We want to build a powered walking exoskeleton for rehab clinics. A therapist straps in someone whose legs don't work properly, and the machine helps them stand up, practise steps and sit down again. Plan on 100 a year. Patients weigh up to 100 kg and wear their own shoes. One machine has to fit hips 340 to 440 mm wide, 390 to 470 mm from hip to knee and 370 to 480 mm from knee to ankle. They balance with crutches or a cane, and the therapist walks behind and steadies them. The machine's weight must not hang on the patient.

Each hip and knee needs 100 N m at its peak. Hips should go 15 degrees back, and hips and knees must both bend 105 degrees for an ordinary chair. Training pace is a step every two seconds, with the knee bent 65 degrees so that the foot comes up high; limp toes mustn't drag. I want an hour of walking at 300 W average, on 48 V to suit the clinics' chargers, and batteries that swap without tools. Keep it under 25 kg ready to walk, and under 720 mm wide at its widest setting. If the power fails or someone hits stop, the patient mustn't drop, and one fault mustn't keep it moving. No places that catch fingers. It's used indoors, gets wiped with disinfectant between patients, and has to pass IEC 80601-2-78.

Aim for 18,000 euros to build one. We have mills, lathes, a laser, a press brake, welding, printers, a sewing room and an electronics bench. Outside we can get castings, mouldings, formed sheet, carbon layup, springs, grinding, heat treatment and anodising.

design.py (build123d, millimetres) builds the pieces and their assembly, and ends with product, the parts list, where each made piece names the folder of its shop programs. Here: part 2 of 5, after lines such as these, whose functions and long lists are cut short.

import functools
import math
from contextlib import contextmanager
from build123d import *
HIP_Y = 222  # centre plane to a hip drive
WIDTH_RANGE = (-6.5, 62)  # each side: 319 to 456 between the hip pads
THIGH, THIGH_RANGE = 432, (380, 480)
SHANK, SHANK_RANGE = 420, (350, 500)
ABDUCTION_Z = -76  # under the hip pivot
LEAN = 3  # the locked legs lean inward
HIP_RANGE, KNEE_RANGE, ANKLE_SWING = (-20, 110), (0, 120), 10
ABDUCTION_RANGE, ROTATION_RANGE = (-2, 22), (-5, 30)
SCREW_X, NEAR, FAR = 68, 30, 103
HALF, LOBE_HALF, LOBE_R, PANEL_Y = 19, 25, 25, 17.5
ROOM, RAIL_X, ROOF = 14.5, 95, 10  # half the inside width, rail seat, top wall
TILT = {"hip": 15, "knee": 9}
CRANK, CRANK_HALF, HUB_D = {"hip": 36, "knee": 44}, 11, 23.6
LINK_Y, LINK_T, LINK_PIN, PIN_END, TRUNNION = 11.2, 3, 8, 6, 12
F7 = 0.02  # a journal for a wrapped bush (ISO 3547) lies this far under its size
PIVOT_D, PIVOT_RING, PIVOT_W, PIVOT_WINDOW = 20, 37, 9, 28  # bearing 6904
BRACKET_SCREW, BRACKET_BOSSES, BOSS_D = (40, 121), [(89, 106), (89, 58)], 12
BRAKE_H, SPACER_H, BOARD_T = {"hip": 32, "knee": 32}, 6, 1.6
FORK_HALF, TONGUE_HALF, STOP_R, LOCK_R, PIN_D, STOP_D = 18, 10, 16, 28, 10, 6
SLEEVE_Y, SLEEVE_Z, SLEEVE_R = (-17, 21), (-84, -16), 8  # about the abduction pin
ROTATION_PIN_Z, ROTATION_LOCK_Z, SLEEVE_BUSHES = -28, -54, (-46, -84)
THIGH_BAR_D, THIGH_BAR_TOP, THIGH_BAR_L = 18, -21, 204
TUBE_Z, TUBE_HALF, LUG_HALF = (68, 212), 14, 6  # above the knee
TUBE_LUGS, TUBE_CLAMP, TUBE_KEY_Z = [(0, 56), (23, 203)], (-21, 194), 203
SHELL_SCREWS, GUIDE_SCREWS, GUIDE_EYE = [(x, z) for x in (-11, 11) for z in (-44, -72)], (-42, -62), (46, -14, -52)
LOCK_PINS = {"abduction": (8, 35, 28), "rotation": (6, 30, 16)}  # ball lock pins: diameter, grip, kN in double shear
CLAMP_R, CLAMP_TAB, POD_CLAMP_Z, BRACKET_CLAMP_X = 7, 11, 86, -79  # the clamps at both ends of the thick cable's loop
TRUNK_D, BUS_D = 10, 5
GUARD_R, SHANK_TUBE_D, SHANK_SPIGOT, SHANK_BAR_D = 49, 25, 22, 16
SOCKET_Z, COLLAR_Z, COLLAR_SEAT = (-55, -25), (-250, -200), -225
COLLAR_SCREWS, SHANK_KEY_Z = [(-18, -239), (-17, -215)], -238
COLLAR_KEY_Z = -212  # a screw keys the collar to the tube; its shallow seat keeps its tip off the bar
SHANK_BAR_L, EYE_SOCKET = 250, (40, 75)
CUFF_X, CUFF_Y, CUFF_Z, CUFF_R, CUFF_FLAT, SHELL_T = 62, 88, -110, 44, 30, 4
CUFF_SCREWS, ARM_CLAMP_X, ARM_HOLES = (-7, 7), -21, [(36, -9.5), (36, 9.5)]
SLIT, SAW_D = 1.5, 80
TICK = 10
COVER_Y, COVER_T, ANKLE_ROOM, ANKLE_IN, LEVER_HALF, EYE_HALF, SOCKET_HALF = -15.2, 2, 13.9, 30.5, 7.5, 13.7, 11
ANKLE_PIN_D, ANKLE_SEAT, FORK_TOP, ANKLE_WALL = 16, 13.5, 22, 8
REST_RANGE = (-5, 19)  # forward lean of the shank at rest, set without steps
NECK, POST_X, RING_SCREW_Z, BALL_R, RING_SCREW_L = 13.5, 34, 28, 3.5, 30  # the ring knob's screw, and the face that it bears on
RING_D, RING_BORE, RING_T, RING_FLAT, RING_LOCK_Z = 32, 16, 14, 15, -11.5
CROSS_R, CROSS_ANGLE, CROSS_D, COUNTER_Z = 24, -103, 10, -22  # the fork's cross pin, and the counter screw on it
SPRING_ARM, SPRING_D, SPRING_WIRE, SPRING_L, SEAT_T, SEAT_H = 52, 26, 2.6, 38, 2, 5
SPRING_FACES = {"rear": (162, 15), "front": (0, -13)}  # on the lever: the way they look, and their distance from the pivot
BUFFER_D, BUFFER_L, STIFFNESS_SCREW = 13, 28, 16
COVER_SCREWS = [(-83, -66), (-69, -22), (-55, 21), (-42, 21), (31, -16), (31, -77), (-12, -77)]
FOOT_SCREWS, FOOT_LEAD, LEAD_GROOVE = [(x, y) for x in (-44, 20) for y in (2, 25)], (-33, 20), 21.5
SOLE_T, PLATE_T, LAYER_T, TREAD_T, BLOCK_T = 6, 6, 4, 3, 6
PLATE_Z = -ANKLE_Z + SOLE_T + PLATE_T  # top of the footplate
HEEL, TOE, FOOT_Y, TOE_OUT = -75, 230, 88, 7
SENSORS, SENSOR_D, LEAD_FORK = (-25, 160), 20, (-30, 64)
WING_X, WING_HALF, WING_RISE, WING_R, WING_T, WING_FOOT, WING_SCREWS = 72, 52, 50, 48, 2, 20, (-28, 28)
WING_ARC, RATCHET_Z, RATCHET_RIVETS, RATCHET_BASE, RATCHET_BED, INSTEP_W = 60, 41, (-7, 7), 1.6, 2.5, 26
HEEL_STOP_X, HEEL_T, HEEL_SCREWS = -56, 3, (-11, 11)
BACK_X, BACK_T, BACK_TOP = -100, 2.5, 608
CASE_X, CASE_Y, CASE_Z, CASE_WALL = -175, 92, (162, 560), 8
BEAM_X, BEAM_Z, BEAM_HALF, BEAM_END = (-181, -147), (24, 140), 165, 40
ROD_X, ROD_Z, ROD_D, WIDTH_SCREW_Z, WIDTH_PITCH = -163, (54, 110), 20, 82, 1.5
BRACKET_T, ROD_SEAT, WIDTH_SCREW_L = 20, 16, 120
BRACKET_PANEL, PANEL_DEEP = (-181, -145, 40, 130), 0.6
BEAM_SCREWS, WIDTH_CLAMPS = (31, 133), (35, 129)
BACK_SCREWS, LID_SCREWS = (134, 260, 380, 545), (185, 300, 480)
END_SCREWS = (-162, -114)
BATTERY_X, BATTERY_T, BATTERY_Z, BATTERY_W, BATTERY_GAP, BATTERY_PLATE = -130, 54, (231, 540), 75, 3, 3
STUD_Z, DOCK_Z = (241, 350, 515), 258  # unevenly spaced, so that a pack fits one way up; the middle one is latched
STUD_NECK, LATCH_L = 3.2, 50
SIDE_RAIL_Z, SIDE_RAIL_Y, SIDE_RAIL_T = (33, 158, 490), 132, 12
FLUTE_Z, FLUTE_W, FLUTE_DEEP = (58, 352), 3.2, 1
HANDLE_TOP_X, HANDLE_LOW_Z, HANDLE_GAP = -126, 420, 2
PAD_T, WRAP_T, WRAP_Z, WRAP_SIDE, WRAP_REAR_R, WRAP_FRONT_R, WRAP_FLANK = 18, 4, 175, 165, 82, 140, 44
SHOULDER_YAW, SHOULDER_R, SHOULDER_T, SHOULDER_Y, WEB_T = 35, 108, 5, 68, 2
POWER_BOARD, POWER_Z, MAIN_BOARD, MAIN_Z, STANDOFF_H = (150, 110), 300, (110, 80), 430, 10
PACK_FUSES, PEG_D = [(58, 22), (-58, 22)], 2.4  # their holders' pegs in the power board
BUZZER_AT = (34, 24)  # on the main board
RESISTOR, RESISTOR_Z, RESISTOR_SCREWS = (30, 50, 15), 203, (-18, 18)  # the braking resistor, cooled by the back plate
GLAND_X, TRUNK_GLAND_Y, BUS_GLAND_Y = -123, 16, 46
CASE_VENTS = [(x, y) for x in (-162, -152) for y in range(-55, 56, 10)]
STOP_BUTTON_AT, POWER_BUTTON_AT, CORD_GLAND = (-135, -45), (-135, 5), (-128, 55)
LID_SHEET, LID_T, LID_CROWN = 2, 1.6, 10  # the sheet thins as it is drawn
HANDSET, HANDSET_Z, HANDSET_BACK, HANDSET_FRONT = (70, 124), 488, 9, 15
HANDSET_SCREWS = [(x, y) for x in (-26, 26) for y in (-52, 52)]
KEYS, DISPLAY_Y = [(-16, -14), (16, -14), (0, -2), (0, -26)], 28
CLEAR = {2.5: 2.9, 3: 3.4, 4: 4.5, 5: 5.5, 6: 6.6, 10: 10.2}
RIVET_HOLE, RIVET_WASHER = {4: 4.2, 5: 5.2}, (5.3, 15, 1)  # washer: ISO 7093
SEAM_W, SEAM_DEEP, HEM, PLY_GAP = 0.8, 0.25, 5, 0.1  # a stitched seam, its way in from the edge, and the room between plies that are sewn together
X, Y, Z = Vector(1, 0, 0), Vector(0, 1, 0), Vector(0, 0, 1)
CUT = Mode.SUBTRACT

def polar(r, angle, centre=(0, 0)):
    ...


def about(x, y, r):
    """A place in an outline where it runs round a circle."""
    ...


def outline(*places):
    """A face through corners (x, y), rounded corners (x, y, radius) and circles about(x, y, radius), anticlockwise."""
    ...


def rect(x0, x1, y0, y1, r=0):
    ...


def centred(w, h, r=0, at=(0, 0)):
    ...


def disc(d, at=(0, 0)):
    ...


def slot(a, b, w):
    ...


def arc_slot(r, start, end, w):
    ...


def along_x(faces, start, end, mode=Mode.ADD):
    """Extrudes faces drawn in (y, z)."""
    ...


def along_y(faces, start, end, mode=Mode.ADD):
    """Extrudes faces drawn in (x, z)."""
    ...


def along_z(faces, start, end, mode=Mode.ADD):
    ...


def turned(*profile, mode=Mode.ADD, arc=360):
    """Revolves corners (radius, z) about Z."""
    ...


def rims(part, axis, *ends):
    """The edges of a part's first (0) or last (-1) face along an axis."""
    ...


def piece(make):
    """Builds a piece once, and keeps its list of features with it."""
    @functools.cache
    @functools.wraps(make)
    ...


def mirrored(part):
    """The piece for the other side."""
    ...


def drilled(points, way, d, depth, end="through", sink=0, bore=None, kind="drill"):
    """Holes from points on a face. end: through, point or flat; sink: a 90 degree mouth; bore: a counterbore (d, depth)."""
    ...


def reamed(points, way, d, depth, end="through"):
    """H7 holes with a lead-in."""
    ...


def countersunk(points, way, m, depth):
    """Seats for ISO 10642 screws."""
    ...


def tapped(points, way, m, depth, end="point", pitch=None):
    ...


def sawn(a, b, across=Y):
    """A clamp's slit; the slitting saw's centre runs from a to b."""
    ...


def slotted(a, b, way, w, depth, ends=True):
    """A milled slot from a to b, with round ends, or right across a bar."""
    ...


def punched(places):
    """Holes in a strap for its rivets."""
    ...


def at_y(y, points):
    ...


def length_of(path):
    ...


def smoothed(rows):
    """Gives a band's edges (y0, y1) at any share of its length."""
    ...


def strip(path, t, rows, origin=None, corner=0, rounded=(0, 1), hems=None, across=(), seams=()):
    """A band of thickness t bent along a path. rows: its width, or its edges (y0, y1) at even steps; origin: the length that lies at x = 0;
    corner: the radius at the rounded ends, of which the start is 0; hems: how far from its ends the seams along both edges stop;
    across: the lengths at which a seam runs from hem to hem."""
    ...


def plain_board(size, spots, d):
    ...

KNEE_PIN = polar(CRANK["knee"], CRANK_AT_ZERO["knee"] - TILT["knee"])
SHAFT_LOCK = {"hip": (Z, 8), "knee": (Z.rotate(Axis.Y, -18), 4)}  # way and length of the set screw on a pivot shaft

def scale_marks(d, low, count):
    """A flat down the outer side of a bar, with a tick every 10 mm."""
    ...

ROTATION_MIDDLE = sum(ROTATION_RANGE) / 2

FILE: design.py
@piece
def make_thigh_bar_right():
    r, top, low = THIGH_BAR_D / 2 - 0.025, THIGH_BAR_TOP, THIGH_BAR_TOP - THIGH_BAR_L
    reach = r * math.sin(math.radians(ROTATION_RANGE[1] - ROTATION_MIDDLE) + math.asin(STOP_D / 2 / r)) - STOP_D / 2
    key = [TUBE_KEY_Z - length - ABDUCTION_Z for length in THIGH_RANGE]
    with BuildPart() as bar:
        turned((0, low), (r - 1, low), (r, low + 1), (r, top - 1), (r - 1, top), (0, top))
        window = [v.rotate(Axis.Z, ROTATION_MIDDLE) for v in (Vector(r, -reach, ROTATION_PIN_Z), Vector(r, reach, ROTATION_PIN_Z), -X)]
        slotted(*window, STOP_D + 0.1, 2 * r + 0.2)  # the cross pin carries the leg and ends its rotation
        reamed([(0, -r, ROTATION_LOCK_Z)], Y, LOCK_PINS["rotation"][0], 2 * r)
        drilled([(0, 0, low)], Z, 9, 95, "point")  # for lightness
        slotted(Vector(0, r, key[0]), Vector(0, r, key[1]), -Y, 6.1, 2.5)  # its ends stop the slide
        scale_marks(THIGH_BAR_D, TUBE_Z[1] - THIGH_RANGE[1] - ABDUCTION_Z, 10)
    return bar.part


@piece
def make_thigh_bar_left():
    return mirrored(make_thigh_bar_right())


@piece
def make_thigh_tube_right():
    (z0, z1), (x, z), (lower, upper) = TUBE_Z, TUBE_CLAMP, TUBE_LUGS
    with BuildPart() as tube:
        along_z(centred(2 * TUBE_HALF, 2 * TUBE_HALF, SLEEVE_R), z0, z1)
        along_y(outline((-TUBE_HALF, z0), (-8.5, z0, 3.5), about(*lower, 8.5), (8.5, z0, 3.5), (TUBE_HALF, z0), (TUBE_HALF, upper[1] - 8.5, 3.2), about(*upper, 8.5), (TUBE_HALF, z1),
                        (-TUBE_HALF, z1), about(x, z, 10), (-TUBE_HALF, z - 26, 8)), -LUG_HALF, LUG_HALF)
        reamed([(0, 0, z1)], -Z, THIGH_BAR_D, 136, "point")
        drilled(at_y(-LUG_HALF, TUBE_LUGS), Y, 6.2, 2 * LUG_HALF)
        drilled([(x, -LUG_HALF, z)], Y, CLEAR[5], LUG_HALF, "flat")
        tapped([(x, LUG_HALF, z)], -Y, 5, LUG_HALF, "through")
        tapped([(0, TUBE_HALF, TUBE_KEY_Z)], -Y, 6, 6, "through")
        sawn((-5 - SAW_D / 2, 0, z1 + 45), (-5 - SAW_D / 2, 0, z1 - 45))
    return tube.part


@piece
def make_thigh_tube_left():
    return mirrored(make_thigh_tube_right())


@piece
def make_cable_guide():
    """An eye ahead of the thigh, through which the thick cable slides as the hip bends."""
    x, y, z = GUIDE_EYE
    with BuildPart() as guide:
        along_x(rect(-4, 8, -15, 15, 3), FORK_HALF, FORK_HALF + 4)
        along_z(outline((FORK_HALF + 3, -4), about(x, y, 11), (FORK_HALF + 3, 8)), -6, 6)
        drilled([(x, y, 6)], -Z, 15, 12)
        drilled([(FORK_HALF + 4, 2, at - z) for at in GUIDE_SCREWS], -X, CLEAR[3], 4)
    return guide.part


CHANNEL_D, CHANNEL_BORE, CHANNEL_LONG, CHANNEL_TAB, CHANNEL_SCREWS = 19, 14, 36, 2, (-13, 13)


@piece
def make_cable_channel():
    """A saddle on the knee drive's lid, through which the thick cable slides as the thigh is lengthened."""
    with BuildPart() as channel:
        along_y(outline((-4, 0), (4, 0), about(0, CHANNEL_D / 2, CHANNEL_D / 2)), -CHANNEL_LONG / 2, CHANNEL_LONG / 2)
        along_z(rect(-16.5, 16.5, -6, 6, 2), 0, CHANNEL_TAB)
        along_y(disc(CHANNEL_BORE, (0, CHANNEL_D / 2)), -CHANNEL_LONG / 2, CHANNEL_LONG / 2, CUT)
        chamfer(channel.edges().filter_by(GeomType.CIRCLE).filter_by(lambda e: abs(2 * e.radius - CHANNEL_BORE) < 0.01), 1)
        drilled([(x, 0, CHANNEL_TAB) for x in CHANNEL_SCREWS], -Z, CLEAR[3], CHANNEL_TAB)
    return channel.part


THIGH_LOOP_R, THIGH_LOOP_Z, THIGH_DROP, STRAP_W, STRAP_T, TAPE_W, TAPE_T = 80, -76, 56, 50, 4, 38, 2
# Two rivets of 1 kN hold each end of the loop, which 100 N m at the hip pull with 660 N. On the strap, Z toward the wearer
THIGH_RIVETS = {side: [Pos(side * CUFF_FLAT / 2, y, THIGH_LOOP_R) * Rot(0, -15 * side, 0) * Pos(0, 0, -THIGH_LOOP_R) for y in (-14, 10)] for side in (1, -1)}


@piece
def make_thigh_shell():
    r = THIGH_LOOP_R + (STRAP_T + SHELL_T) / 2
    with BuildPart() as shell:
        add(strip([10, (r, 32), CUFF_FLAT, (r, 32), 10], SHELL_T, [(-38, 22), (-32, 42), (-30, 50), (-32, 42), (-38, 22)], corner=6))
        countersunk([(x, z - THIGH_LOOP_Z, SHELL_T / 2) for x, z in SHELL_SCREWS], -Z, 4, SHELL_T)
        drilled([(0, ROTATION_LOCK_Z - THIGH_LOOP_Z, SHELL_T / 2)], -Z, 9, SHELL_T)  # for the lock pin's tip
        for place in THIGH_RIVETS[1] + THIGH_RIVETS[-1]:
            above = Plane(Pos(0, 0, r - THIGH_LOOP_R) * place * Pos(0, 0, 0.2 - STRAP_T / 2))
            drilled([above.origin], -above.z_dir, RIVET_HOLE[5], SHELL_T + 0.4)
    return shell.part


THIGH_HALF_LOOP = CUFF_FLAT + math.pi * THIGH_LOOP_R


def thigh_band(path, t, width, start, **ends):
    """A stretch of the thigh's loop, which drops toward the inner thigh; start: how far round the loop it begins."""
    drops = [THIGH_DROP * math.sin(math.pi / 2 * (start + length_of(path) * k / 8) / THIGH_HALF_LOOP) ** 2 for k in range(9)]
    return strip(path, t, [(-width / 2 - drop, width / 2 - drop) for drop in drops], 0, **ends)


def thigh_strap(path, start, across=()):
    with BuildPart() as strap:
        add(thigh_band(path, STRAP_T, STRAP_W, start, corner=20, rounded=[1], hems=(3, 14), across=across))
        punched(THIGH_RIVETS[1])
    return strap.part


@piece
def make_thigh_strap_right():
    """From the shell round the back of the thigh, and over the tongue, on which it closes: for thighs of 500 to 700 round."""
    r, lap = THIGH_LOOP_R, STRAP_T + TAPE_T
    return thigh_strap([CUFF_FLAT / 2, (r, 90), lap, (r, 90), CUFF_FLAT, (r + lap, 120), 24], -lap, (330, 390))


@piece
def make_thigh_strap_left():
    return mirrored(make_thigh_strap_right())


@piece
def make_thigh_tongue_left():
    """From the shell round the front of the thigh."""
    return thigh_strap([CUFF_FLAT / 2, (THIGH_LOOP_R, 180), CUFF_FLAT], 0)


@piece
def make_thigh_tongue_right():
    return mirrored(make_thigh_tongue_left())


# ======================================================================== shank
@piece
def make_knee_crank_right():
    """The crank of the knee drive inside its round guard, with the socket of the shank."""
    low, floor = SOCKET_Z
    shape = outline((-24, 8, 6), (-20, low, 6), (14, low, 2), (15, -49, 3), about(0, 0, GUARD_R), about(*KNEE_PIN, 9), (0, 15, 20))
    with BuildPart() as crank:
        along_y(shape, -CRANK_HALF, CRANK_HALF)
        along_y(shape & rect(-60, 60, -60, 7), -14, 14)
        along_y(disc(HUB_D), -ROOM, ROOM)
        along_y(outline((17, -42, 5), (36, -26, 20), (45, 2, 5), (17, 2, 5)), -10, 14, CUT)  # lightening pocket
        along_y([arc_slot(16.5, 150, 270, 5.5), slot((-15.5, 6), (-17, 20), 5.5), slot((0, -17), (0, -22), 5.5)], -14, 1, CUT)  # way of the foot's lead
        reamed([(0, -ROOM, 0)], Y, PIVOT_D - 0.02, 2 * ROOM)
        reamed(at_y(-CRANK_HALF, [KNEE_PIN]), Y, LINK_PIN + 2, 2 * CRANK_HALF)
        drilled([(0, 0, low)], Z, 12, floor - low + 6, "point")
        reamed([(0, 0, low)], Z, SHANK_SPIGOT, floor - low, "flat")
        countersunk([(0, 14, -42)], -Y, 4, 4)
        tapped([SHAFT_LOCK["knee"][0] * 14.5], -SHAFT_LOCK["knee"][0], 4, 5, "through")
    return crank.part


@piece
def make_knee_crank_left():
    return mirrored(make_knee_crank_right())


@piece
def make_shank_tube():
    r, spigot, bore = SHANK_TUBE_D / 2, SHANK_SPIGOT / 2 - 0.02, SHANK_BAR_D / 2 + 0.5
    with BuildPart() as tube:
        turned((bore, COLLAR_SEAT + 0.5), (spigot - 0.5, COLLAR_SEAT + 0.5), (spigot, COLLAR_SEAT + 1), (spigot, COLLAR_Z[1]), (r, COLLAR_Z[1]), (r, SOCKET_Z[0]),
               (spigot, SOCKET_Z[0]), (spigot, SOCKET_Z[1] - 1), (spigot - 0.5, SOCKET_Z[1] - 0.5), (bore, SOCKET_Z[1] - 0.5))
        tapped([(spigot, 0, z) for z in (-42, COLLAR_KEY_Z)], -X, 4, 3, "through")
    return tube.part


@piece
def make_shank_collar_right():
    """A slit clamp: the upper screw closes it on the tube, the lower one on the sliding bar."""
    z0, z1 = COLLAR_Z
    with BuildPart() as collar:
        along_y(outline((-26, z0), (14, z0), (14, z1), (-19, z1), (-26, z0 + 26, 20)), -14, 14)
        chamfer([e for e in rims(collar, Axis.Y, 0, -1) if z0 + 1 < e.center().Z < z1 - 1], 3)
        reamed([(0, 0, z1)], -Z, SHANK_SPIGOT, z1 - COLLAR_SEAT, "flat")
        reamed([(0, 0, COLLAR_SEAT)], -Z, SHANK_BAR_D, COLLAR_SEAT - z0)
        drilled(at_y(-14, COLLAR_SCREWS), Y, CLEAR[4], 14, "flat", bore=(8, 5))
        tapped(at_y(14, COLLAR_SCREWS), -Y, 4, 14, "through")
        tapped([(0, 14, SHANK_KEY_Z)], -Y, 4, 7, "through")
        drilled([(0, 14, COLLAR_KEY_Z)], -Y, CLEAR[4], 4, sink=8.4)
        sawn((-5 - SAW_D / 2, 0, z1 + 45), (-5 - SAW_D / 2, 0, z0 - 45))
    return collar.part


@piece
def make_shank_collar_left():
    return mirrored(make_shank_collar_right())


@piece
def make_shank_bar():
    """Hollow, for the coiled lead of the foot. Z from the ankle."""
    r, low = SHANK_BAR_D / 2 - 0.025, EYE_SOCKET[0]
    key = [length + SHANK_KEY_Z for length in SHANK_RANGE]
    with BuildPart() as bar:
        turned((5, low), (r - 1, low), (r, low + 1), (r, low + SHANK_BAR_L - 1), (r - 1, low + SHANK_BAR_L), (5, low + SHANK_BAR_L))
        slotted(Vector(0, r, key[0]), Vector(0, r, key[1]), -Y, 4.1, 1.8)  # its ends stop the slide
        scale_marks(SHANK_BAR_D, SHANK_RANGE[0] + COLLAR_Z[0] - TICK, 17)
        tapped([(0, r, low + 18)], -Y, 4, 3.5, "through")
    return bar.part


@piece
def make_cuff_arm():
    """Clamped on the shank tube; it reaches round to the front of the shin. Turned over for the left leg."""
    front = CUFF_X + SHELL_T / 2
    with BuildPart() as arm:
        along_z(outline((-27, -9, 2), (-15, -9, 7), about(0, 0, 16.5), (front + 15, -8, 66), (front + 12, CUFF_Y + 13, 4), (front, CUFF_Y + 13), (front, CUFF_Y - 13),
                        (front + 6, CUFF_Y - 22, 7), (front + 6, 4, 46), (18, 8, 7), about(0, 0, 16.5), (-15, 9, 7), (-27, 9, 2)), -17, 17)
        for z in (-17, 11):
            along_z(rect(40, 100, 56, 120), z, z + 6, CUT)
        reamed([(0, 0, 17)], -Z, SHANK_TUBE_D + 0.03, 34)
        drilled([(ARM_CLAMP_X, -9, z) for z in (-8, 8)], Y, CLEAR[5], 9, "flat")
        tapped([(ARM_CLAMP_X, 9, z) for z in (-8, 8)], -Y, 5, 9, "through")
        tapped([(front, CUFF_Y + y, 0) for y in CUFF_SCREWS], X, 4, 7.5)
        drilled(at_y(-12, ARM_HOLES), Y, 9, 6, "flat")
        sawn((-9 - SAW_D / 2, 0, 60), (-9 - SAW_D / 2, 0, -60))
    return arm.part


def shin_path(r, wing):
    return [wing, (r, 90), CUFF_FLAT, (r, 90), wing]


SHIN_STRAPS = (-37, 37)
SHIN_RIVETS = [Vector(-CUFF_FLAT / 2 - CUFF_R - (SHELL_T + STRAP_T) / 2, y, CUFF_R + 5) for y in (-12, 12)]  # in a strap, from the shell's middle


@piece
def make_shin_shell():
    with BuildPart() as shell:
        add(strip(shin_path(CUFF_R, 16), SHELL_T, 130, corner=12))
        countersunk([(x, 0, SHELL_T / 2) for x in CUFF_SCREWS], -Z, 4, SHELL_T)
        drilled([p + (STRAP_T / 2, y, 0) for p in SHIN_RIVETS for y in SHIN_STRAPS], X, RIVET_HOLE[5], SHELL_T)
    return shell.part


@piece
def make_shin_pad():
    return strip(shin_path(CUFF_R - SHELL_T / 2 - 4, 24), 8, 148, corner=16)


SHIN_STRAP_R = CUFF_R + (SHELL_T + STRAP_T) / 2 + TAPE_T


@piece
def make_shin_strap():
    """Its rounded end closes on the shell's front; it runs round the calf to the shell's outer wing, where it is riveted."""
    r, calf, end = SHIN_STRAP_R, 58, [26, (SHIN_STRAP_R, 40)]
    path = [*end, CUFF_FLAT, (r, 90), 44, (calf, 90), CUFF_FLAT + 2 * (r - calf) - TAPE_T, (calf, 90), 44, (r - TAPE_T, 12), 1]
    with BuildPart() as strap:
        add(strip(path, STRAP_T, STRAP_W, length_of(end) + CUFF_FLAT / 2, corner=24, rounded=[0], hems=(17, 3)))
        punched([Plane(p + Z * (r - CUFF_R), z_dir=X) for p in SHIN_RIVETS])
    return strap.part


# ======================================================================== ankle and foot
FLOOR = Rot(-LEAN, 0, 0)  # level, in the leaning ankle's coordinates


def ankle_outline(bottom):
    return outline((-89, -70, 5), (-52, bottom), (35, bottom), (35, -9, 3), (25, -6, 4), about(0, 0, 24), (-26, 12, 7), (-37, 26, 4), (-58, 26, 6))


def on_spring(which, out, down, r=0, swing=0):
    """A corner (x, z), so far out from one of the lever's spring faces and so far down along it, with the lever swung by an angle."""
    angle, face = SPRING_FACES[which]
    p = polar(down, angle + swing + (90 if which == "rear" else -90), polar(face + out, angle + swing))
    return (*p, r) if r else p


def spring_axis(which):
    """The middle of a spring's face on the lever, and the way to the housing's wall."""
    return Vector(*at_y(0, [on_spring(which, 0, SPRING_ARM)])), X.rotate(Axis.Y, -SPRING_FACES[which][0])


SPRING_ROOM = SEAT_T + SPRING_L
FRONT_WALL, REST_MIDDLE = SPRING_FACES["front"][1] + SPRING_ROOM, sum(REST_RANGE) / 2


@piece
def make_ankle_housing_right():
    """The nose under the rear spring stops the lever as the heel rises, the front wall as it strikes."""
    up, level = (FLOOR * Pos(Z)).position, lambda x, y: (FLOOR * Pos(x, y, PLATE_Z + BLOCK_T)).position
    nose = [on_spring("rear", 0, 69.5, 0.5, -ANKLE_SWING), on_spring("rear", 0, 80, 4.2, -ANKLE_SWING)]
    with BuildPart() as housing:
        along_y(ankle_outline(-90), COVER_Y, ANKLE_IN)
        split(bisect_by=Plane(level(0, 0), z_dir=up))
        along_y(outline((FRONT_WALL, -70, 4.2), (FRONT_WALL, 40), (-32, 40), (-37, 15, 4.2), on_spring("rear", SPRING_ROOM, 2, 5), on_spring("rear", SPRING_ROOM, 70, 4.2), *nose, (-25, -75, 10), (-5, -70, 10)),
                COVER_Y, ANKLE_ROOM, CUT)
        along_y(slot((FOOT_LEAD[0], -65), (FOOT_LEAD[0], -22), 8.4), ANKLE_ROOM, LEAD_GROOVE, CUT)  # way of the foot's lead
        along_y([outline((-85, -68, 5), (-51, -84, 4.2), (-51, -70, 3), (-40, -70, 4.2), (-40, 22, 5), (-56, 22, 5)), rect(-26, 30, -70, -15, 5)], ANKLE_ROOM + 2.5, ANKLE_IN, CUT)  # lightening pockets
        reamed([(0, ANKLE_ROOM, 0)], Y, ANKLE_PIN_D - F7 - 0.03, ANKLE_SEAT, "flat")
        countersunk([(0, ANKLE_IN, 0)], -Y, 4, ANKLE_IN - ANKLE_ROOM - ANKLE_SEAT)
        tapped(at_y(COVER_Y, COVER_SCREWS), Y, 2.5, 7)
        tapped([level(*p) for p in FOOT_SCREWS], up, 5, 10)
        drilled([level(*FOOT_LEAD)], up, 6, 21)
        drilled([(FRONT_WALL + ANKLE_WALL, 0, COUNTER_Z)], -X, 11, ANKLE_WALL)  # a key reaches the counter screw
        for seat, out in map(spring_axis, SPRING_FACES):
            tapped([seat + out * (SPRING_ROOM + ANKLE_WALL + 0.3)], -out, STIFFNESS_SCREW, ANKLE_WALL + 0.3, "through", 1.5)
    return housing.part


@piece
def make_ankle_housing_left():
    return mirrored(make_ankle_housing_right())


@piece
def make_ankle_pin():
    """Pressed and screwed into the housing."""
    r, head, end = (ANKLE_PIN_D - F7) / 2, -EYE_HALF - 0.1, ANKLE_ROOM + ANKLE_SEAT
    with BuildPart() as pin:
        turned((0, COVER_Y + 0.2), (11, COVER_Y + 0.2), (11, head), (r, head), (r, end - 1), (r - 0.5, end), (0, end))
        drilled([(0, 0, COVER_Y + 0.2)], Z, 10, 19, "point")
        tapped([(0, 0, end)], -Z, 4, 8)
    return pin.part


@piece
def make_ankle_cover():
    with BuildPart() as cover:
        along_y(ankle_outline(-90) & rect(-100, 50, -85, 50), -COVER_T / 2, COVER_T / 2)
        along_y([disc(3, p) for p in COVER_SCREWS], -COVER_T, COVER_T, CUT)
    return cover.part


@piece
def make_ankle_eye_right():
    """Ends the shank in a fork astride the lever. Two screws in the lever hold it between them, on its neck and on its cross pin, and so set the resting angle."""
    (floor, top), cross = EYE_SOCKET, polar(CROSS_R, CROSS_ANGLE)
    neck = polar(36, REST_MIDDLE + 90, polar(NECK, REST_MIDDLE))
    with BuildPart() as eye:
        along_y(outline(about(*cross, 8.5), about(0, 0, NECK), (*neck, 4.2), (13, 46, 6), (13, 60, 10), (10, top), (-10, top), (-13, 60, 10)), -EYE_HALF, EYE_HALF)
        for side in (-1, 1):
            along_y(rect(-20, 20, floor + 8, top), side * SOCKET_HALF, side * EYE_HALF, CUT)
        along_y(rect(-20, 20, -40, FORK_TOP), -LEVER_HALF - 0.2, LEVER_HALF + 0.2, CUT)
        reamed([(0, EYE_HALF, 0)], -Y, ANKLE_PIN_D + 2, 2 * EYE_HALF)
        reamed(at_y(EYE_HALF, [cross]), -Y, CROSS_D - 0.02, 2 * EYE_HALF)
        drilled([(0, 0, top)], -Z, 6, top - FORK_TOP + 1, "point")  # way of the foot's lead
        reamed([(0, 0, top)], -Z, SHANK_BAR_D, top - floor, "flat")
        countersunk([(0, SOCKET_HALF, floor + 18)], -Y, 4, 4)
    return eye.part


@piece
def make_ankle_eye_left():
    return mirrored(make_ankle_eye_right())


@piece
def make_ankle_lever():
    """Rocks between the two springs and their buffers."""
    front = lambda z, r: (*polar(z, 90 - ANKLE_SWING, polar(FRONT_WALL, -ANKLE_SWING)), r)
    with BuildPart() as lever:
        along_y(outline(about(0, 0, SPRING_FACES["rear"][1]), on_spring("rear", 0, 75, 0.5), on_spring("front", 0, 66, 1), on_spring("front", 0, 34.5, 4.2), front(-31, 3), front(5, 5),
                        (POST_X, 7, 4), (POST_X, RING_SCREW_Z + 7.5, 1), (25, RING_SCREW_Z + 7.5, 1), (20, 14.5, 4.2)), -LEVER_HALF, LEVER_HALF)
        along_y(arc_slot(CROSS_R, CROSS_ANGLE - REST_RANGE[1], CROSS_ANGLE - REST_RANGE[0], CROSS_D + 0.1), -LEVER_HALF, LEVER_HALF, CUT)
        reamed([(0, -LEVER_HALF, 0)], Y, ANKLE_PIN_D + 2, 2 * LEVER_HALF)
        tapped([(POST_X, 0, RING_SCREW_Z)], -X, 10, 12, "through")
        tapped([(24.5, 0, COUNTER_Z)], -X, 10, 34.5)
        for seat, out in map(spring_axis, SPRING_FACES):
            reamed([seat], -out, 6, 5, "point")
    return lever.part


@piece
def make_spring_seat():
    r, spigot, stub = SPRING_D / 2, SPRING_D / 2 - SPRING_WIRE - 0.2, 3.015
    with BuildPart() as seat:
        turned((0, -4), (stub - 0.4, -4), (stub, -3.6), (stub, 0), (r, 0), (r, SEAT_T), (spigot, SEAT_T), (spigot, SEAT_H - 1), (spigot - 1, SEAT_H), (0, SEAT_H))
    return seat.part


@piece
def make_ring_knob():
    r = RING_D / 2
    shape = outline((-11, -RING_FLAT, 2), (11, -RING_FLAT, 2), about(0, 0, r), (*polar(r + 0.3, 182), 4.2), about(*polar(r + 3, 196), 2.5), (*polar(r + 0.3, 210), 4.2))
    with BuildPart() as knob:
        along_y(shape - disc(RING_BORE), -RING_T / 2, RING_T / 2)
        fillet(rims(knob, Axis.Y, 0, -1), 1.5)
        tapped([Z * -RING_FLAT], Z, 10, RING_FLAT - RING_BORE / 2 + 2, "through")
        tapped([(14, 0, RING_LOCK_Z)], -X, 3, 9.5, "through")
    return knob.part


@piece
def make_ankle_spring():
    with BuildPart() as spring:
        along_z(disc(SPRING_D) - disc(SPRING_D - 2 * SPRING_WIRE), 0, SPRING_L)
    return spring.part


SHOE = Pos(40, FOOT_Y) * Rot(0, 0, -TOE_OUT) * Pos(-40, -FOOT_Y)  # the shoe points a little outward


def on_shoe(x, y, *rest):
    p = (SHOE * Pos(x, y)).position
    return p.X, p.Y, *rest


def foot_outline(inset=0, tab=True):
    heel, toe = on_shoe(*about(HEEL + 44, FOOT_Y, 44 - inset)), on_shoe(*about(TOE - 60, FOOT_Y, 60 - inset))
    outer = [(-56, 46, 10), (-56, -8, 8), (44, -8, 30), (96, 19, 80)] if tab else [on_shoe(30, FOOT_Y - 55 + inset, 200)]
    return outline(heel, *outer, toe, on_shoe(30, FOOT_Y + 55 - inset, 200))


WING_Y = WING_HALF - 5 - WING_FOOT / 2  # the screws of a shoe wing, from the foot's centre line
WING_HOLES = [on_shoe(WING_X + x, FOOT_Y + side * WING_Y) for x in WING_SCREWS for side in (-1, 1)]
HEEL_HOLES = [on_shoe(HEEL_STOP_X, FOOT_Y + y) for y in HEEL_SCREWS]


def insole():
    """The shoe's part of the footplate, less the feet of the binding."""
    notches = [centred(96, 60, 3, (WING_X, FOOT_Y + side * (WING_Y + 19))) for side in (-1, 1)] + [centred(40, 46, 3, (HEEL_STOP_X - 10, FOOT_Y))]
    return foot_outline(2, tab=False) - [SHOE * notch for notch in notches]


@piece
def make_footplate_right():
    with BuildPart() as plate:
        along_z(foot_outline(), 0, PLATE_T)
        countersunk([(*p, 0) for p in FOOT_SCREWS], Z, 5, PLATE_T)
        tapped([(*p, PLATE_T) for p in WING_HOLES + HEEL_HOLES], -Z, 4, PLATE_T, "through")
    return plate.part


@piece
def make_footplate_left():
    return mirrored(make_footplate_right())


@piece
def make_sole():
    with BuildPart() as sole:
        along_z(foot_outline(), -SOLE_T / 2, SOLE_T / 2)
        along_z([disc(12, p) for p in FOOT_SCREWS], -SOLE_T, SOLE_T, CUT)  # the screws stay in reach
    return sole.part


@piece
def make_sensor_layer():
    """Foam round the two force sensors and their leads."""
    heel, toe = (on_shoe(x, FOOT_Y) for x in SENSORS)
    ways = [slot(FOOT_LEAD, LEAD_FORK, 7), slot(LEAD_FORK, heel, 7), slot(LEAD_FORK, on_shoe(20, FOOT_Y), 7), slot(on_shoe(20, FOOT_Y), toe, 7)]
    with BuildPart() as layer:
        along_z(insole(), -LAYER_T / 2, LAYER_T / 2)
        for way in ways + [disc(SENSOR_D + 3, p) for p in (heel, toe)]:
            along_z(way, -LAYER_T, LAYER_T, CUT)
    return layer.part


@piece
def make_tread():
    with BuildPart() as tread:
        along_z(insole(), -TREAD_T / 2, TREAD_T / 2)
    return tread.part


@piece
def make_ankle_block():
    """Stiff rubber between ankle and footplate; the screws clamp through its four spacers."""
    with BuildPart() as block:
        along_z(rect(-52, 34, -6, 33, 3), -BLOCK_T / 2, BLOCK_T / 2)
        along_z([disc(10, p) for p in FOOT_SCREWS] + [slot((FOOT_LEAD[0], FOOT_LEAD[1] - 1), (FOOT_LEAD[0], 40), 7)], -BLOCK_T, BLOCK_T, CUT)
    return block.part


WING_BEND = 5
ARCH_Z = WING_T / 2 + WING_BEND + WING_RISE  # where the wings begin to lean over the shoe


@piece
def make_shoe_wing():
    """With the strap out, 10 N spring a wing far enough aside for a shoe to be set in from above."""
    path = [WING_FOOT, (WING_BEND, 90), WING_RISE, (WING_R, WING_ARC), 4]
    with BuildPart() as wing:
        add(strip(path, WING_T, [(-w, w) for w in (46, 46, 46, 45, 42, 36, 24)], WING_FOOT / 2, hems=(34, 4), across=[length_of(path) - 4]))
        along_z([disc(CLEAR[4], (0, y)) for y in WING_SCREWS], -WING_T, WING_T, CUT)
        along_x([disc(RIVET_HOLE[4], (0, RATCHET_Z + z - WING_T / 2)) for z in RATCHET_RIVETS], WING_FOOT / 2, WING_FOOT, CUT)
    return wing.part


@piece
def make_instep_pad():
    """A tongue on the inner wing."""
    bend = (WING_R - WING_T / 2 - 3, 52)
    return strip([2, bend, 2 * (WING_HALF - WING_R), bend, 2], 6, 76)


@piece
def make_heel_stop():
    """Two prongs that lean together."""
    with BuildPart() as stop:
        add(strip([18, (11, 90), 38], HEEL_T, 42, 9, corner=8, rounded=[0]))
        along_x(rect(-22, 22, 14, 50) - outline((-21, 0), (21, 0), (21, 40, 14), (5, 49, 4), (-5, 49, 4), (-21, 40, 14)), 15, 25, CUT)
        along_x(outline(about(0, 20, 3), (5, 34, 8), (1.8, 42, 3), (1.8, 50), (-1.8, 50), (-1.8, 42, 3), (-5, 34, 8)), 15, 25, CUT)
        along_z([disc(CLEAR[4], (0, y)) for y in HEEL_SCREWS], -2, 2, CUT)
    return stop.part


# ======================================================================== pelvis and backpack
def on_torso(u, w, r=0):
    """A corner given in the hip drive's coordinates, as (x, z) of the torso."""
    p = Vector(-u, w).rotate(Axis.Z, TILT["hip"])
    return (p.X, p.Y, r) if r else (p.X, p.Y)


SPINE_Y = CASE_Y - CASE_WALL / 2
FRONT_X = BACK_X + BACK_T
TRUNK_Y, TRUNK_Z = HALF + 5 + CLAMP_R, 56  # where the thick cable passes through the hip bracket
ROD_L = HIP_Y + WIDTH_RANGE[1] - HALF - BRACKET_T + ROD_SEAT - BEAM_HALF + BEAM_END  # from its seat to the circlip


@piece
def make_hip_bracket_right():
    """Joins the hip drive to the width slide. Y from the drive's middle plane."""
    inside = HALF + BRACKET_T
    with BuildPart() as bracket:
        along_y(outline((-190, 20, 12), (-92, 20, 8), on_torso(NEAR, 52, 6), on_torso(NEAR, 131, 4), on_torso(44.5, 131, 4), on_torso(57.5, 104, 9), on_torso(74, 104, 9),
                        on_torso(105, 140, 12), (-147, 140, 6), (-181, 140, 10), (-193, 98, 40)), HALF, inside)
        chamfer(rims(bracket, Axis.Y, 0, -1), 1.5)
        along_y(outline((-132, 44, 6), (-89, 45, 2), (-87, 38, 4.2), (-68, 38, 4.2), (-68, 68, 4), on_torso(33.5, 88, 4), on_torso(33.5, 111, 5), on_torso(47, 111, 5), on_torso(55, 98, 8), (-104, 76, 8), (-110, 71, 6), (-132, 71, 6)),
                HALF + 5, inside, CUT)  # cable pocket
        along_y(slot(on_torso(40, 93), on_torso(40, 104), 12), HALF, inside, CUT)
        along_y([rect(-184, -113, 25, 38, 5), rect(-180, -149, 124, 135, 5), rect(-188, -177, 68, 96, 5), outline((-149, 76, 5), (-122, 76, 5), (-122, 89, 5), (-149, 102, 5))],
                HALF + 5, inside, CUT)  # lightening pockets
        drilled([(-40, TRUNK_Y, TRUNK_Z)], -X, TRUNK_D + 1, 32)
        tapped([(BRACKET_CLAMP_X, HALF + 5, TRUNK_Z - CLAMP_TAB)], -Y, 3, 5, "through")
        drilled(at_y(inside, [on_torso(*p) for p in (BRACKET_SCREW, *BRACKET_BOSSES)]), -Y, CLEAR[6], BRACKET_T, bore=(10.5, 7.5))
        reamed(at_y(HALF, [on_torso(*p) for p in BRACKET_BOSSES]), Y, BOSS_D + 0.02, LOBE_HALF - HALF + 0.2, "flat")
        reamed([(ROD_X, inside, z) for z in ROD_Z], -Y, ROD_D - 0.08, ROD_SEAT, "flat")
        along_y(rect(*BRACKET_PANEL, 8), HALF, HALF + PANEL_DEEP, CUT)  # the sunk panel round the width screw
        countersunk([(ROD_X, HALF + PANEL_DEEP, z) for z in ROD_Z], Y, 5, BRACKET_T - ROD_SEAT - PANEL_DEEP)
        drilled([(ROD_X, HALF + PANEL_DEEP, WIDTH_SCREW_Z)], Y, CLEAR[10], BRACKET_T - PANEL_DEEP, bore=(20, 4.2 - PANEL_DEEP))
    return bracket.part


@piece
def make_hip_bracket_left():
    return mirrored(make_hip_bracket_right())


@piece
def make_width_rod():
    r, end = ROD_D / 2 - 0.025, ROD_L + 4
    with BuildPart() as rod:  # groove for a DIN 471 circlip 20 x 1.2
        turned((0, 0), (r - 0.5, 0), (r, 0.5), (r, ROD_L), (9.5, ROD_L), (9.5, ROD_L + 1.3), (r, ROD_L + 1.3), (r, end - 0.5), (r - 0.5, end), (0, end))
        drilled([(0, 0, end)], -Z, 16, end - 22, "point")
        tapped([(0, 0, 0)], Z, 5, 10.5)
    return rod.part


@piece
def make_pelvis_beam():
    (x0, x1), (z0, z1), inner = BEAM_X, BEAM_Z, BEAM_HALF - BEAM_END
    edge = lambda z, boss: [c for y in (-SPINE_Y, SPINE_Y) for c in ((y - 12, z, 7), (y - 6, boss, 3), (y + 6, boss, 3), (y + 12, z, 7))]
    with BuildPart() as beam:
        along_x(rect(-BEAM_HALF, BEAM_HALF, z0, z1, 8), x0, x1)
        chamfer(rims(beam, Axis.X, 0), 1.5)
        along_x(outline((-inner, z0 + 4, 7), *edge(z0 + 4, z0 + 13), (inner, z0 + 4, 7), (inner, z1 - 4, 7), *edge(z1 - 4, z1 - 13)[::-1], (-inner, z1 - 4, 7)), x0 + 3, x1, CUT)
        drilled([(x0, y, z) for y in (-SPINE_Y, SPINE_Y) for z in BEAM_SCREWS], X, CLEAR[5], x1 - x0, bore=(9, 6))
        for side in (-1, 1):
            reamed([(ROD_X, side * BEAM_HALF, z) for z in ROD_Z], Y * -side, ROD_D + 0.02, BEAM_END)
            tapped([(ROD_X, side * BEAM_HALF, WIDTH_SCREW_Z)], Y * -side, 10, BEAM_END, "through")
            clamps = [(side * (BEAM_HALF - BEAM_END / 2), z) for z in WIDTH_CLAMPS]  # they draw the slit bores shut on the rods
            drilled([(x0, *p) for p in clamps], X, CLEAR[6], ROD_X - x0, "flat", bore=(10.5, 7))
            tapped([(x1, *p) for p in clamps], -X, 6, x1 - ROD_X, "through")
            for z in (ROD_Z[0] - 8 - SAW_D / 2, ROD_Z[1] + 8 + SAW_D / 2):
                sawn((ROD_X, side * (BEAM_HALF + 45), z), (ROD_X, side * inner, z), X)
    return beam.part


END_PLATES = (CASE_Z[0] + CASE_WALL / 2, CASE_Z[1] - CASE_WALL / 2)
DOCK_SCREWS = (-12.5, 12.5)  # XT60 panel connectors

@piece
def make_spine_right():
    """A side wall of the electronics case, which carries a battery and reaches down to the pelvis."""
    (z0, z1), out, inner = CASE_Z, -CASE_Y, CASE_WALL - CASE_Y
    with BuildPart() as spine:
        along_y(outline((BEAM_X[1], BEAM_Z[0]), (BACK_X, BEAM_Z[0]), (BACK_X, z1), (CASE_X, z1), (CASE_X, z0 - 6, 4), (BEAM_X[1], BEAM_Z[1] + 6, 7)), out, inner)
        along_y(rect(-137, -110, 42, 124, 8), out, inner, CUT)  # the leg's cables pass
        bays = [(z0 + 12, STUD_Z[0] - 9), (DOCK_Z + 10, STUD_Z[1] - 9), (STUD_Z[1] + 9, STUD_Z[2] - 9), (STUD_Z[2] + 9, z1 - 18)]
        along_y([rect(CASE_X + 14, BACK_X - 14, a, b, 7) for a, b in bays], out + 2, inner, CUT)
        along_y([rect(BATTERY_X, BACK_X - 6, a, b, 7) for a, b in (*bays[:2], (BACK_SCREWS[2] + 7, SIDE_RAIL_Z[2] - 7))], out + 2, inner, CUT)  # between the screws
        along_y([rect(CASE_X + 6, BATTERY_X, a + 7, b - 7, 7) for a, b in ((LID_SCREWS[0], STUD_Z[0] - 2), (LID_SCREWS[1], STUD_Z[1] - 2), (STUD_Z[1] + 2, HANDLE_LOW_Z - 2), (HANDLE_LOW_Z + 2, LID_SCREWS[2]))],
                out + 2, inner, CUT)
        along_y(centred(18, 11, 3, (BATTERY_X, DOCK_Z)), out, inner, CUT)
        tapped([(BATTERY_X + x, inner, DOCK_Z) for x in DOCK_SCREWS], -Y, 2.5, CASE_WALL, "through")
        reamed([(BATTERY_X, out, z) for z in STUD_Z], Y, 10, CASE_WALL)
        countersunk([(x, out, z) for x in END_SCREWS for z in END_PLATES], Y, 3, CASE_WALL)
        tapped([(BEAM_X[1], -SPINE_Y, z) for z in BEAM_SCREWS], X, 5, 14)
        tapped([(BACK_X, -SPINE_Y, z) for z in BACK_SCREWS + SIDE_RAIL_Z], -X, 4, 10)
        tapped([(CASE_X, -SPINE_Y, z) for z in LID_SCREWS], X, 3, 8)
        tapped([(CASE_X, -SPINE_Y, HANDLE_LOW_Z)], X, 5, 10.5)
        tapped([(HANDLE_TOP_X, -SPINE_Y, z1)], -Z, 5, 10.5)
        drilled([(CASE_X, -SPINE_Y, STUD_Z[1])], X, CLEAR[4], 28, "flat")  # the battery's latch screw
        tapped([(CASE_X + 28, -SPINE_Y, STUD_Z[1])], X, 4, 13, "through")
    return spine.part


@piece
def make_spine_left():
    return mirrored(make_spine_right())


def case_end(inside, threads, vents=()):
    """The floor (inside = 1) or the roof (-1) of the electronics case."""
    inner = CASE_Y - CASE_WALL
    with BuildPart() as plate:
        along_z(rect(CASE_X, BACK_X, -inner, inner), -CASE_WALL / 2, CASE_WALL / 2)
        along_z(rect(CASE_X + 4, BACK_X - 4, 14 - inner, inner - 14, 7), 0, inside * CASE_WALL / 2, CUT)
        for side in (-1, 1):
            tapped([(x, side * inner, 0) for x in END_SCREWS], Y * -side, 3, 9)
        for m, pitch, at in threads:
            tapped([(*at, 0)], Z * -inside, m, CASE_WALL / 2, "through", pitch)
        for at in vents:  # for air
            drilled([(*at, 0)], Z * -inside, 4, CASE_WALL / 2)
    return plate.part


@piece
def make_case_floor():
    return case_end(1, [(m, 1.5, (GLAND_X, side * y)) for m, y in ((16, TRUNK_GLAND_Y), (12, BUS_GLAND_Y)) for side in (-1, 1)], CASE_VENTS)


@piece
def make_case_roof():
    return case_end(-1, [(16, 1, STOP_BUTTON_AT), (16, 1, POWER_BUTTON_AT), (12, 1.5, CORD_GLAND)])


def board_holes(size):
    return [(x * (size[0] / 2 - 5), y * (size[1] / 2 - 5)) for x in (-1, 1) for y in (-1, 1)]


STANDOFFS = [(y, level + z) for size, level in ((POWER_BOARD, POWER_Z), (MAIN_BOARD, MAIN_Z)) for y, z in board_holes(size)]


@piece
def make_back_plate():
    half = [(88, -56, 20), (160, -28, 14), (160, 22, 14), (CASE_Y, 22, 4), (CASE_Y, BACK_TOP, 5), (42, BACK_TOP, 8), (30, BACK_TOP - 9, 8)]
    with BuildPart() as plate:
        along_x(outline(*half, *[(-y, z, r) for y, z, r in half[::-1]]), BACK_X, FRONT_X)
        along_x([centred(35, 4, 1, (side * SHOULDER_Y, BACK_TOP - SHOULDER_T - 2)) for side in (-1, 1)] + [slot((-30, BACK_TOP - 25), (30, BACK_TOP - 25), 12)], BACK_X, FRONT_X, CUT)
        along_x([centred(w, h, 12, (side * y, z)) for w, h, y, z in ((62, 48, 38, -16), (56, 28, 118, -6), (56, 108, 35, 96)) for side in (-1, 1)], BACK_X, FRONT_X, CUT)  # behind the pads
        along_x([disc(CLEAR[4], (y, z)) for y in (-SPINE_Y, SPINE_Y) for z in BACK_SCREWS + SIDE_RAIL_Z], BACK_X, FRONT_X, CUT)
        drilled([(FRONT_X, *p) for p in STANDOFFS], -X, 4.2, BACK_T)
        countersunk([(FRONT_X, 0, RESISTOR_Z + z) for z in RESISTOR_SCREWS], -X, 3, BACK_T)
    return plate.part


def crown(w, h, r, high, edge, base=0):
    """A raised panel with drafted sides and a round edge, from z = base."""
    with BuildPart() as panel:
        extrude(Pos(0, 0, base) * centred(w, h, r), amount=high - base, dir=Z, taper=5)
        fillet(rims(panel, Axis.Z, -1), edge)
    return panel.part


LID_Z, LID_H = sum(CASE_Z) / 2, CASE_Z[1] - CASE_Z[0]


def lid_form(grow):
    return crown(2 * (CASE_Y - 14 + grow), LID_H - 16 + 2 * grow, 16 + grow, LID_CROWN + grow, 5 + grow)


@piece
def make_case_lid():
    with BuildPart() as lid:
        along_z(centred(2 * CASE_Y, LID_H, 0.5), 0, LID_T)
        add(lid_form(LID_T))
        add(lid_form(0), mode=CUT)
        for d, levels in ((CLEAR[3], LID_SCREWS), (CLEAR[5], [STUD_Z[1]]), (9, [HANDLE_LOW_Z])):
            drilled([(x, z - LID_Z, LID_T) for x in (-SPINE_Y, SPINE_Y) for z in levels], -Z, d, LID_T)
        grille = (BUZZER_AT[0] + 17, MAIN_Z - LID_Z + BUZZER_AT[1])  # for the buzzer, beside the cradle
        drilled([(*polar(r, angle, grille), LID_CROWN + LID_T) for r in (5, 10) for angle in range(0, 360, 300 // r)], -Z, 3.4, LID_T)
    return lid.part


@piece
def make_handle():
    """The therapist's grip, from the top of the case down its back."""
    top, foot, x, z = CASE_Z[1], CASE_X - HANDLE_GAP, HANDLE_TOP_X, HANDLE_LOW_Z
    with BuildPart() as handle:
        along_y(outline((x + 9, top), (x + 9, top + 11), (x - 10, top + 11, 5), (x - 22, top + 36, 16), (-222, top + 22, 40), (-222, z + 34, 26), (foot - 9, z + 10, 5), (foot - 9, z - 9), (foot, z - 9),
                        (foot, z + 32, 3), (-207, z + 46, 14), (-207, top + 9, 26), (x - 30, top + 20, 6), (x - 24, top)), -8, 8)
        chamfer(rims(handle, Axis.Y, 0, -1), 2.5)
        drilled([(x, 0, top + 11)], -Z, CLEAR[5], 11)
        drilled([(foot - 9, 0, z)], X, CLEAR[5], 9)
    return handle.part


@piece
def make_side_rail():
    """Bows out beside the back pad; the harness is looped round it. Turned over for the other side."""
    (low, middle, high), y, half = SIDE_RAIL_Z, SIDE_RAIL_Y, SIDE_RAIL_T / 2
    with BuildPart() as rail:
        along_x(outline(about(SPINE_Y, low, 9), (y + half, low - half, 26), (y + half, 398, 200), about(SPINE_Y, high, 9), (y - half, 395, 170), (y - half, middle + half, 8),
                        about(SPINE_Y, middle, 9), (y - half, middle - half, 8), (y - half, low + half, 14)), -half, half)
        fillet(rims(rail, Axis.X, 0, -1), 4)
        for side in (-1, 1):
            along_x(slot(*[(y, z) for z in FLUTE_Z], FLUTE_W), side * half, side * (half - FLUTE_DEEP), CUT)
        drilled([(half, SPINE_Y, z) for z in SIDE_RAIL_Z], -X, CLEAR[4], SIDE_RAIL_T)
    return rail.part


# ---- Battery: X across its thickness, Y up from its foot, Z outward from its plate
BATTERY_H = BATTERY_Z[1] - BATTERY_Z[0]
BATTERY_WALL, CELL_HALF, CELL_Y, CELL_H, CELL_R = 2.5, 21.5, (58, 286), 62, 8
CELL_PAD_T, CELL_Z, CELL_PLAY = 3, 2, 0.3  # the case presses the cells 1 into their pad
RIB_T, RIB_DRAFT, SADDLES = 1.2, 0.5, (90, 172, 254)
INSERT_D, INSERT_L = 5, 8  # heat-set insert M4
PACK_BOSS, PACK_SCREWS = 8.6, [(x, y) for x in (-12, 12) for y in (CELL_Y[0] - 5.5, CELL_Y[1] + 5.5)]


def battery_body(wall):
    """The outside of the case, or with a wall the room inside it; one degree of draft."""
    deep, half = BATTERY_W - wall, BATTERY_T / 2 - wall
    lean, bevel = deep * math.tan(math.radians(1)), 10 - 0.6 * wall
    with BuildPart() as body:
        along_x(outline((wall, 0), (BATTERY_H - wall, 0), (BATTERY_H - wall - lean, deep, 7 - wall), (wall + lean, deep, 32 - wall)), -half, half)
        along_y(outline((-half, 0), (half, 0), (half - lean, deep - bevel, 3), (half - lean - bevel, deep + 0.01, 3), (bevel + lean - half, deep + 0.01, 3), (lean - half, deep - bevel, 3)),
                0, BATTERY_H, Mode.INTERSECT)
    return body.part


@piece
def make_battery_case():
    """Holds the cell block between two bulkheads and under three saddles. The screws' bosses back the bulkheads."""
    deep, half, ends = BATTERY_W - 1, CELL_HALF + CELL_PLAY, (CELL_Y[0] - 1.5, CELL_Y[1] + 1.5)
    lean = CELL_H * math.tan(math.radians(RIB_DRAFT + 0.1))
    with BuildPart() as case:
        add(battery_body(0))
        add(battery_body(BATTERY_WALL), mode=CUT)
        with BuildPart():
            for foot in [centred(BATTERY_T, RIB_T, at=(0, y)) for y in SADDLES + ends] + [disc(PACK_BOSS, p) for p in PACK_SCREWS]:
                extrude(foot, amount=deep, taper=-RIB_DRAFT)
            add(battery_body(BATTERY_WALL - 1), mode=Mode.INTERSECT)
            along_y(outline((-half - lean, 0), (half + lean, 0), (half, CELL_Z + CELL_H, CELL_R), (-half, CELL_Z + CELL_H, CELL_R)), *CELL_Y, CUT)
            along_y(outline((-7.2, 0), (7.2, 0), (6.6, 34, 5), (-6.6, 34, 5)), ends[0] - 2, CELL_Y[0], CUT)  # the leads pass
            extrude([disc(INSERT_D, p) for p in PACK_SCREWS], amount=deep, taper=RIB_DRAFT, mode=CUT)
    return case.part


def dock_nose(play=0):
    """An XT60, whose bevelled end is minus."""
    x, y = 8 + play, 4.2 + play
    return outline((x, -y, 1), (x, y, 1), (2.6 - x, y), (-x, y - 2.6), (-x, 2.6 - y), (2.6 - x, -y))


@piece
def make_battery_plate():
    with BuildPart() as plate:
        along_z(rect(-BATTERY_T / 2, BATTERY_T / 2, 0, BATTERY_H, 1), -BATTERY_PLATE, 0)
        along_z([Pos(0, DOCK_Z - BATTERY_Z[0]) * dock_nose(0.3), *[disc(CLEAR[4], p) for p in PACK_SCREWS]], -BATTERY_PLATE, 0, CUT)  # the holes' play takes up the case's growth in heat
        tapped([(x, DOCK_Z - BATTERY_Z[0], 0) for x in DOCK_SCREWS], -Z, 2.5, BATTERY_PLATE, "through")
        countersunk([(0, z - BATTERY_Z[0], 0) for z in STUD_Z], -Z, 4, BATTERY_PLATE)
    return plate.part


@piece
def make_cell_pad():
    with BuildPart() as pad:  # keeps the cells off the plate and its screws
        along_z(rect(-CELL_HALF, CELL_HALF, *CELL_Y, 3), 0, CELL_PAD_T)
    return pad.part


@piece
def make_battery_stud():
    """Guides the battery into the spine on a land too short to wedge."""
    land, nose, groove, end = 4.9, 4.5, BATTERY_GAP + CASE_WALL / 2, BATTERY_GAP + CASE_WALL + 3
    with BuildPart() as stud:
        turned((0, 0), (7.5, 0), (7.5, BATTERY_GAP), (land, BATTERY_GAP), (land, groove - 2.2), (STUD_NECK, groove - 2.2), (STUD_NECK, groove + 2.2), (nose, groove + 2.2), (nose, groove + 3.2),
               (3, end), (0, end))
        tapped([(0, 0, 0)], Z, 4, 6.2)
    return stud.part


# ---- Handset: X across, Y up, Z from its back to its face
def handset_shell(z0, z1, closed):
    with BuildPart() as shell:
        along_z(centred(*HANDSET, 12), z0, z1)
        chamfer(rims(shell, Axis.Z, closed), 2)
        along_z(centred(HANDSET[0] - 5, HANDSET[1] - 5, 9.5), *((z0, z1 - 2) if closed else (z0 + 2, z1)), CUT)
    return shell.part


HANDSET_T = HANDSET_BACK + HANDSET_FRONT
CORD_D, CORD_Z, RELIEF_D = 5, HANDSET_BACK + 7, 7


@piece
def make_handset_back():
    with BuildPart() as back:
        add(handset_shell(0, HANDSET_BACK, 0))
        along_z([disc(9, p) for p in HANDSET_SCREWS], 2, HANDSET_BACK)
        drilled([(*p, 0) for p in HANDSET_SCREWS], Z, 3.2, HANDSET_BACK, bore=(6, 5))
    return back.part


@piece
def make_handset_front():
    with BuildPart() as front:
        add(handset_shell(HANDSET_BACK, HANDSET_T, -1))
        along_z([disc(7, p) for p in HANDSET_SCREWS], HANDSET_BACK + BOARD_T, HANDSET_T - 2)
        drilled([(*p, HANDSET_BACK + BOARD_T) for p in HANDSET_SCREWS], Z, 2.3, 9, "flat")
        along_z([disc(10.6, p) for p in KEYS] + [centred(42, 24, 2, (0, DISPLAY_Y))], HANDSET_T - 2, HANDSET_T, CUT)
        along_y(slot((0, HANDSET_BACK), (0, CORD_Z), RELIEF_D), -HANDSET[1] / 2, 3 - HANDSET[1] / 2, CUT)
    return front.part


@piece
def make_handset_board():
    with BuildPart() as board:
        along_z(centred(HANDSET[0] - 8, HANDSET[1] - 8, 8), 0, BOARD_T)
        along_z([disc(3.2, p) for p in HANDSET_SCREWS], 0, BOARD_T, CUT)
    return board.part


@piece
def make_cradle():
    half, low = HANDSET[0] / 2 + 0.4, -HANDSET[1] / 2
    with BuildPart() as cradle:
        along_z(rect(-half - 3, half + 3, low - 3, 10, 3), -3, HANDSET_T + 3.4)
        along_z(rect(-half, half, low, 20), 0, HANDSET_T + 0.4, CUT)
        along_z(rect(8 - half, half - 8, low + 18, 30, 8), 1, HANDSET_T + 4, CUT)
        along_y(slot((0, CORD_Z), (0, 40), 11), low - 3, low + 20, CUT)
    return cradle.part


@piece
def make_power_board():
    with BuildPart() as board:
        add(plain_board(POWER_BOARD, board_holes(POWER_BOARD), 3.2))
        along_z([disc(PEG_D, p) for p in PACK_FUSES], 0, BOARD_T, CUT)
    return board.part


@piece
def make_main_board():
    return plain_board(MAIN_BOARD, board_holes(MAIN_BOARD), 3.2)


# ======================================================================== pads and harness
PADS = {"back": (154, 564, 16), "lumbar": (318, 74, 26), "hip": (74, 74, 34)}  # width, height, corner
QUILTING = {"back": ((), (-62, 232, 258)), "lumbar": ((-110, -85, 85, 110), (-22,)), "hip": ((), ())}  # upright and level seams, from the middle
CLOTH = 1


def pad_form(name, grow):
    w, h, r = PADS[name]
    top = PAD_T - CLOTH + grow
    with BuildPart() as form:
        add(crown(w + 2 * (grow - CLOTH), h + 2 * (grow - CLOTH), r + grow - CLOTH, top, 6 + grow))
        for along, places in zip((along_y, along_x), QUILTING[name]):
            for at in places:
                along(outline((at, top - 0.8), (at + 5, top + 0.8), (at - 5, top + 0.8)), -w - h, w + h, CUT)
    return form.part


def pad_cover(name):
    with BuildPart() as cover:
        add(pad_form(name, CLOTH))
        add(pad_form(name, 0), mode=CUT)
    return cover.part


def pad_foam(name):
    w, h, r = PADS[name]
    with BuildPart() as foam:
        along_z(centred(w - 14, h - 14, r - 6), 0, PAD_T - CLOTH)
    return foam.part


@piece
def make_back_pad_cover():
    return pad_cover("back")


@piece
def make_back_pad_foam():
    return pad_foam("back")


@piece
def make_lumbar_pad_cover():
    return pad_cover("lumbar")


@piece
def make_lumbar_pad_foam():
    return pad_foam("lumbar")


@piece
def make_hip_pad_cover():
    return pad_cover("hip")


@piece
def make_hip_pad_foam():
    return pad_foam("hip")


@piece
def make_hip_pad_plate():
    with BuildPart() as plate:
        along_z(centred(*PADS["hip"]), -3, 0)
    return plate.part


WRAP_X = FRONT_X + PAD_T + WRAP_T / 2 + WRAP_REAR_R + WRAP_FLANK + WRAP_FRONT_R  # its front
WRAP_FLAT = 2 * (WRAP_SIDE - WRAP_FRONT_R)
BELT_ANGLE, BELT_W = 52, 38
WRAP_ROWS = [(-150, 118), (-144, 118), (-130, 130), (-124, 128), (-120, 122)]  # its edges, from the front to the back


@piece
def make_torso_wrap():
    """Open in front, where its right end laps the left one by 230 and closes on it: for waists of 750 to 1100 round."""
    back = [WRAP_FLANK, (WRAP_REAR_R, 90), 2 * (WRAP_SIDE - WRAP_REAR_R), (WRAP_REAR_R, 90), WRAP_FLANK]
    quarter, lap, rest, start = (WRAP_FRONT_R, 90), WRAP_T + TAPE_T, math.radians(90 - BELT_ANGLE), WRAP_FLAT / 2 + 22
    r = WRAP_FRONT_R - (lap + lap * math.sin(rest)) / (1 - math.cos(rest))  # takes the left end in under the right one
    under = [lap, (r, 90 - BELT_ANGLE), WRAP_FLAT + (WRAP_FRONT_R - r) * math.sin(rest) - lap * math.cos(rest), (WRAP_FRONT_R - lap, 60), 20]
    path, girth = [start + WRAP_FLAT / 2, quarter, *back, (WRAP_FRONT_R, BELT_ANGLE), *under], length_of([WRAP_FLAT, quarter, *back, quarter])
    edges = smoothed(WRAP_ROWS + WRAP_ROWS[-2::-1])
    rows = [edges((length_of(path) * k / 16 - start) / girth % 1) for k in range(17)]
    flank = length_of([WRAP_FLAT / 2, (WRAP_FRONT_R, 77)])
    return strip(path, WRAP_T, rows, start, corner=18, hems=(13, 13), across=(start + flank, start + girth - flank))


PLY = (WRAP_T + WEB_T) / 2, (WRAP_T + 3 * WEB_T) / 2 + PLY_GAP  # a rail tab's two plies, from the wrap's middle
BELT_OUT = PLY[1] + WEB_T


def belt_path():
    """From the rail tab, down onto its hook tape, to the free end by which it is pulled."""
    high, low, r = WRAP_FRONT_R + BELT_OUT, WRAP_FRONT_R + PLY[0] + TAPE_T, 20
    dip = math.acos((low - r) / (high - r))
    return [2, (WRAP_REAR_R + BELT_OUT, 8), WRAP_FLANK, (r, math.degrees(dip)), (high - r) * math.sin(dip), (low, BELT_ANGLE - math.degrees(dip)), 40]
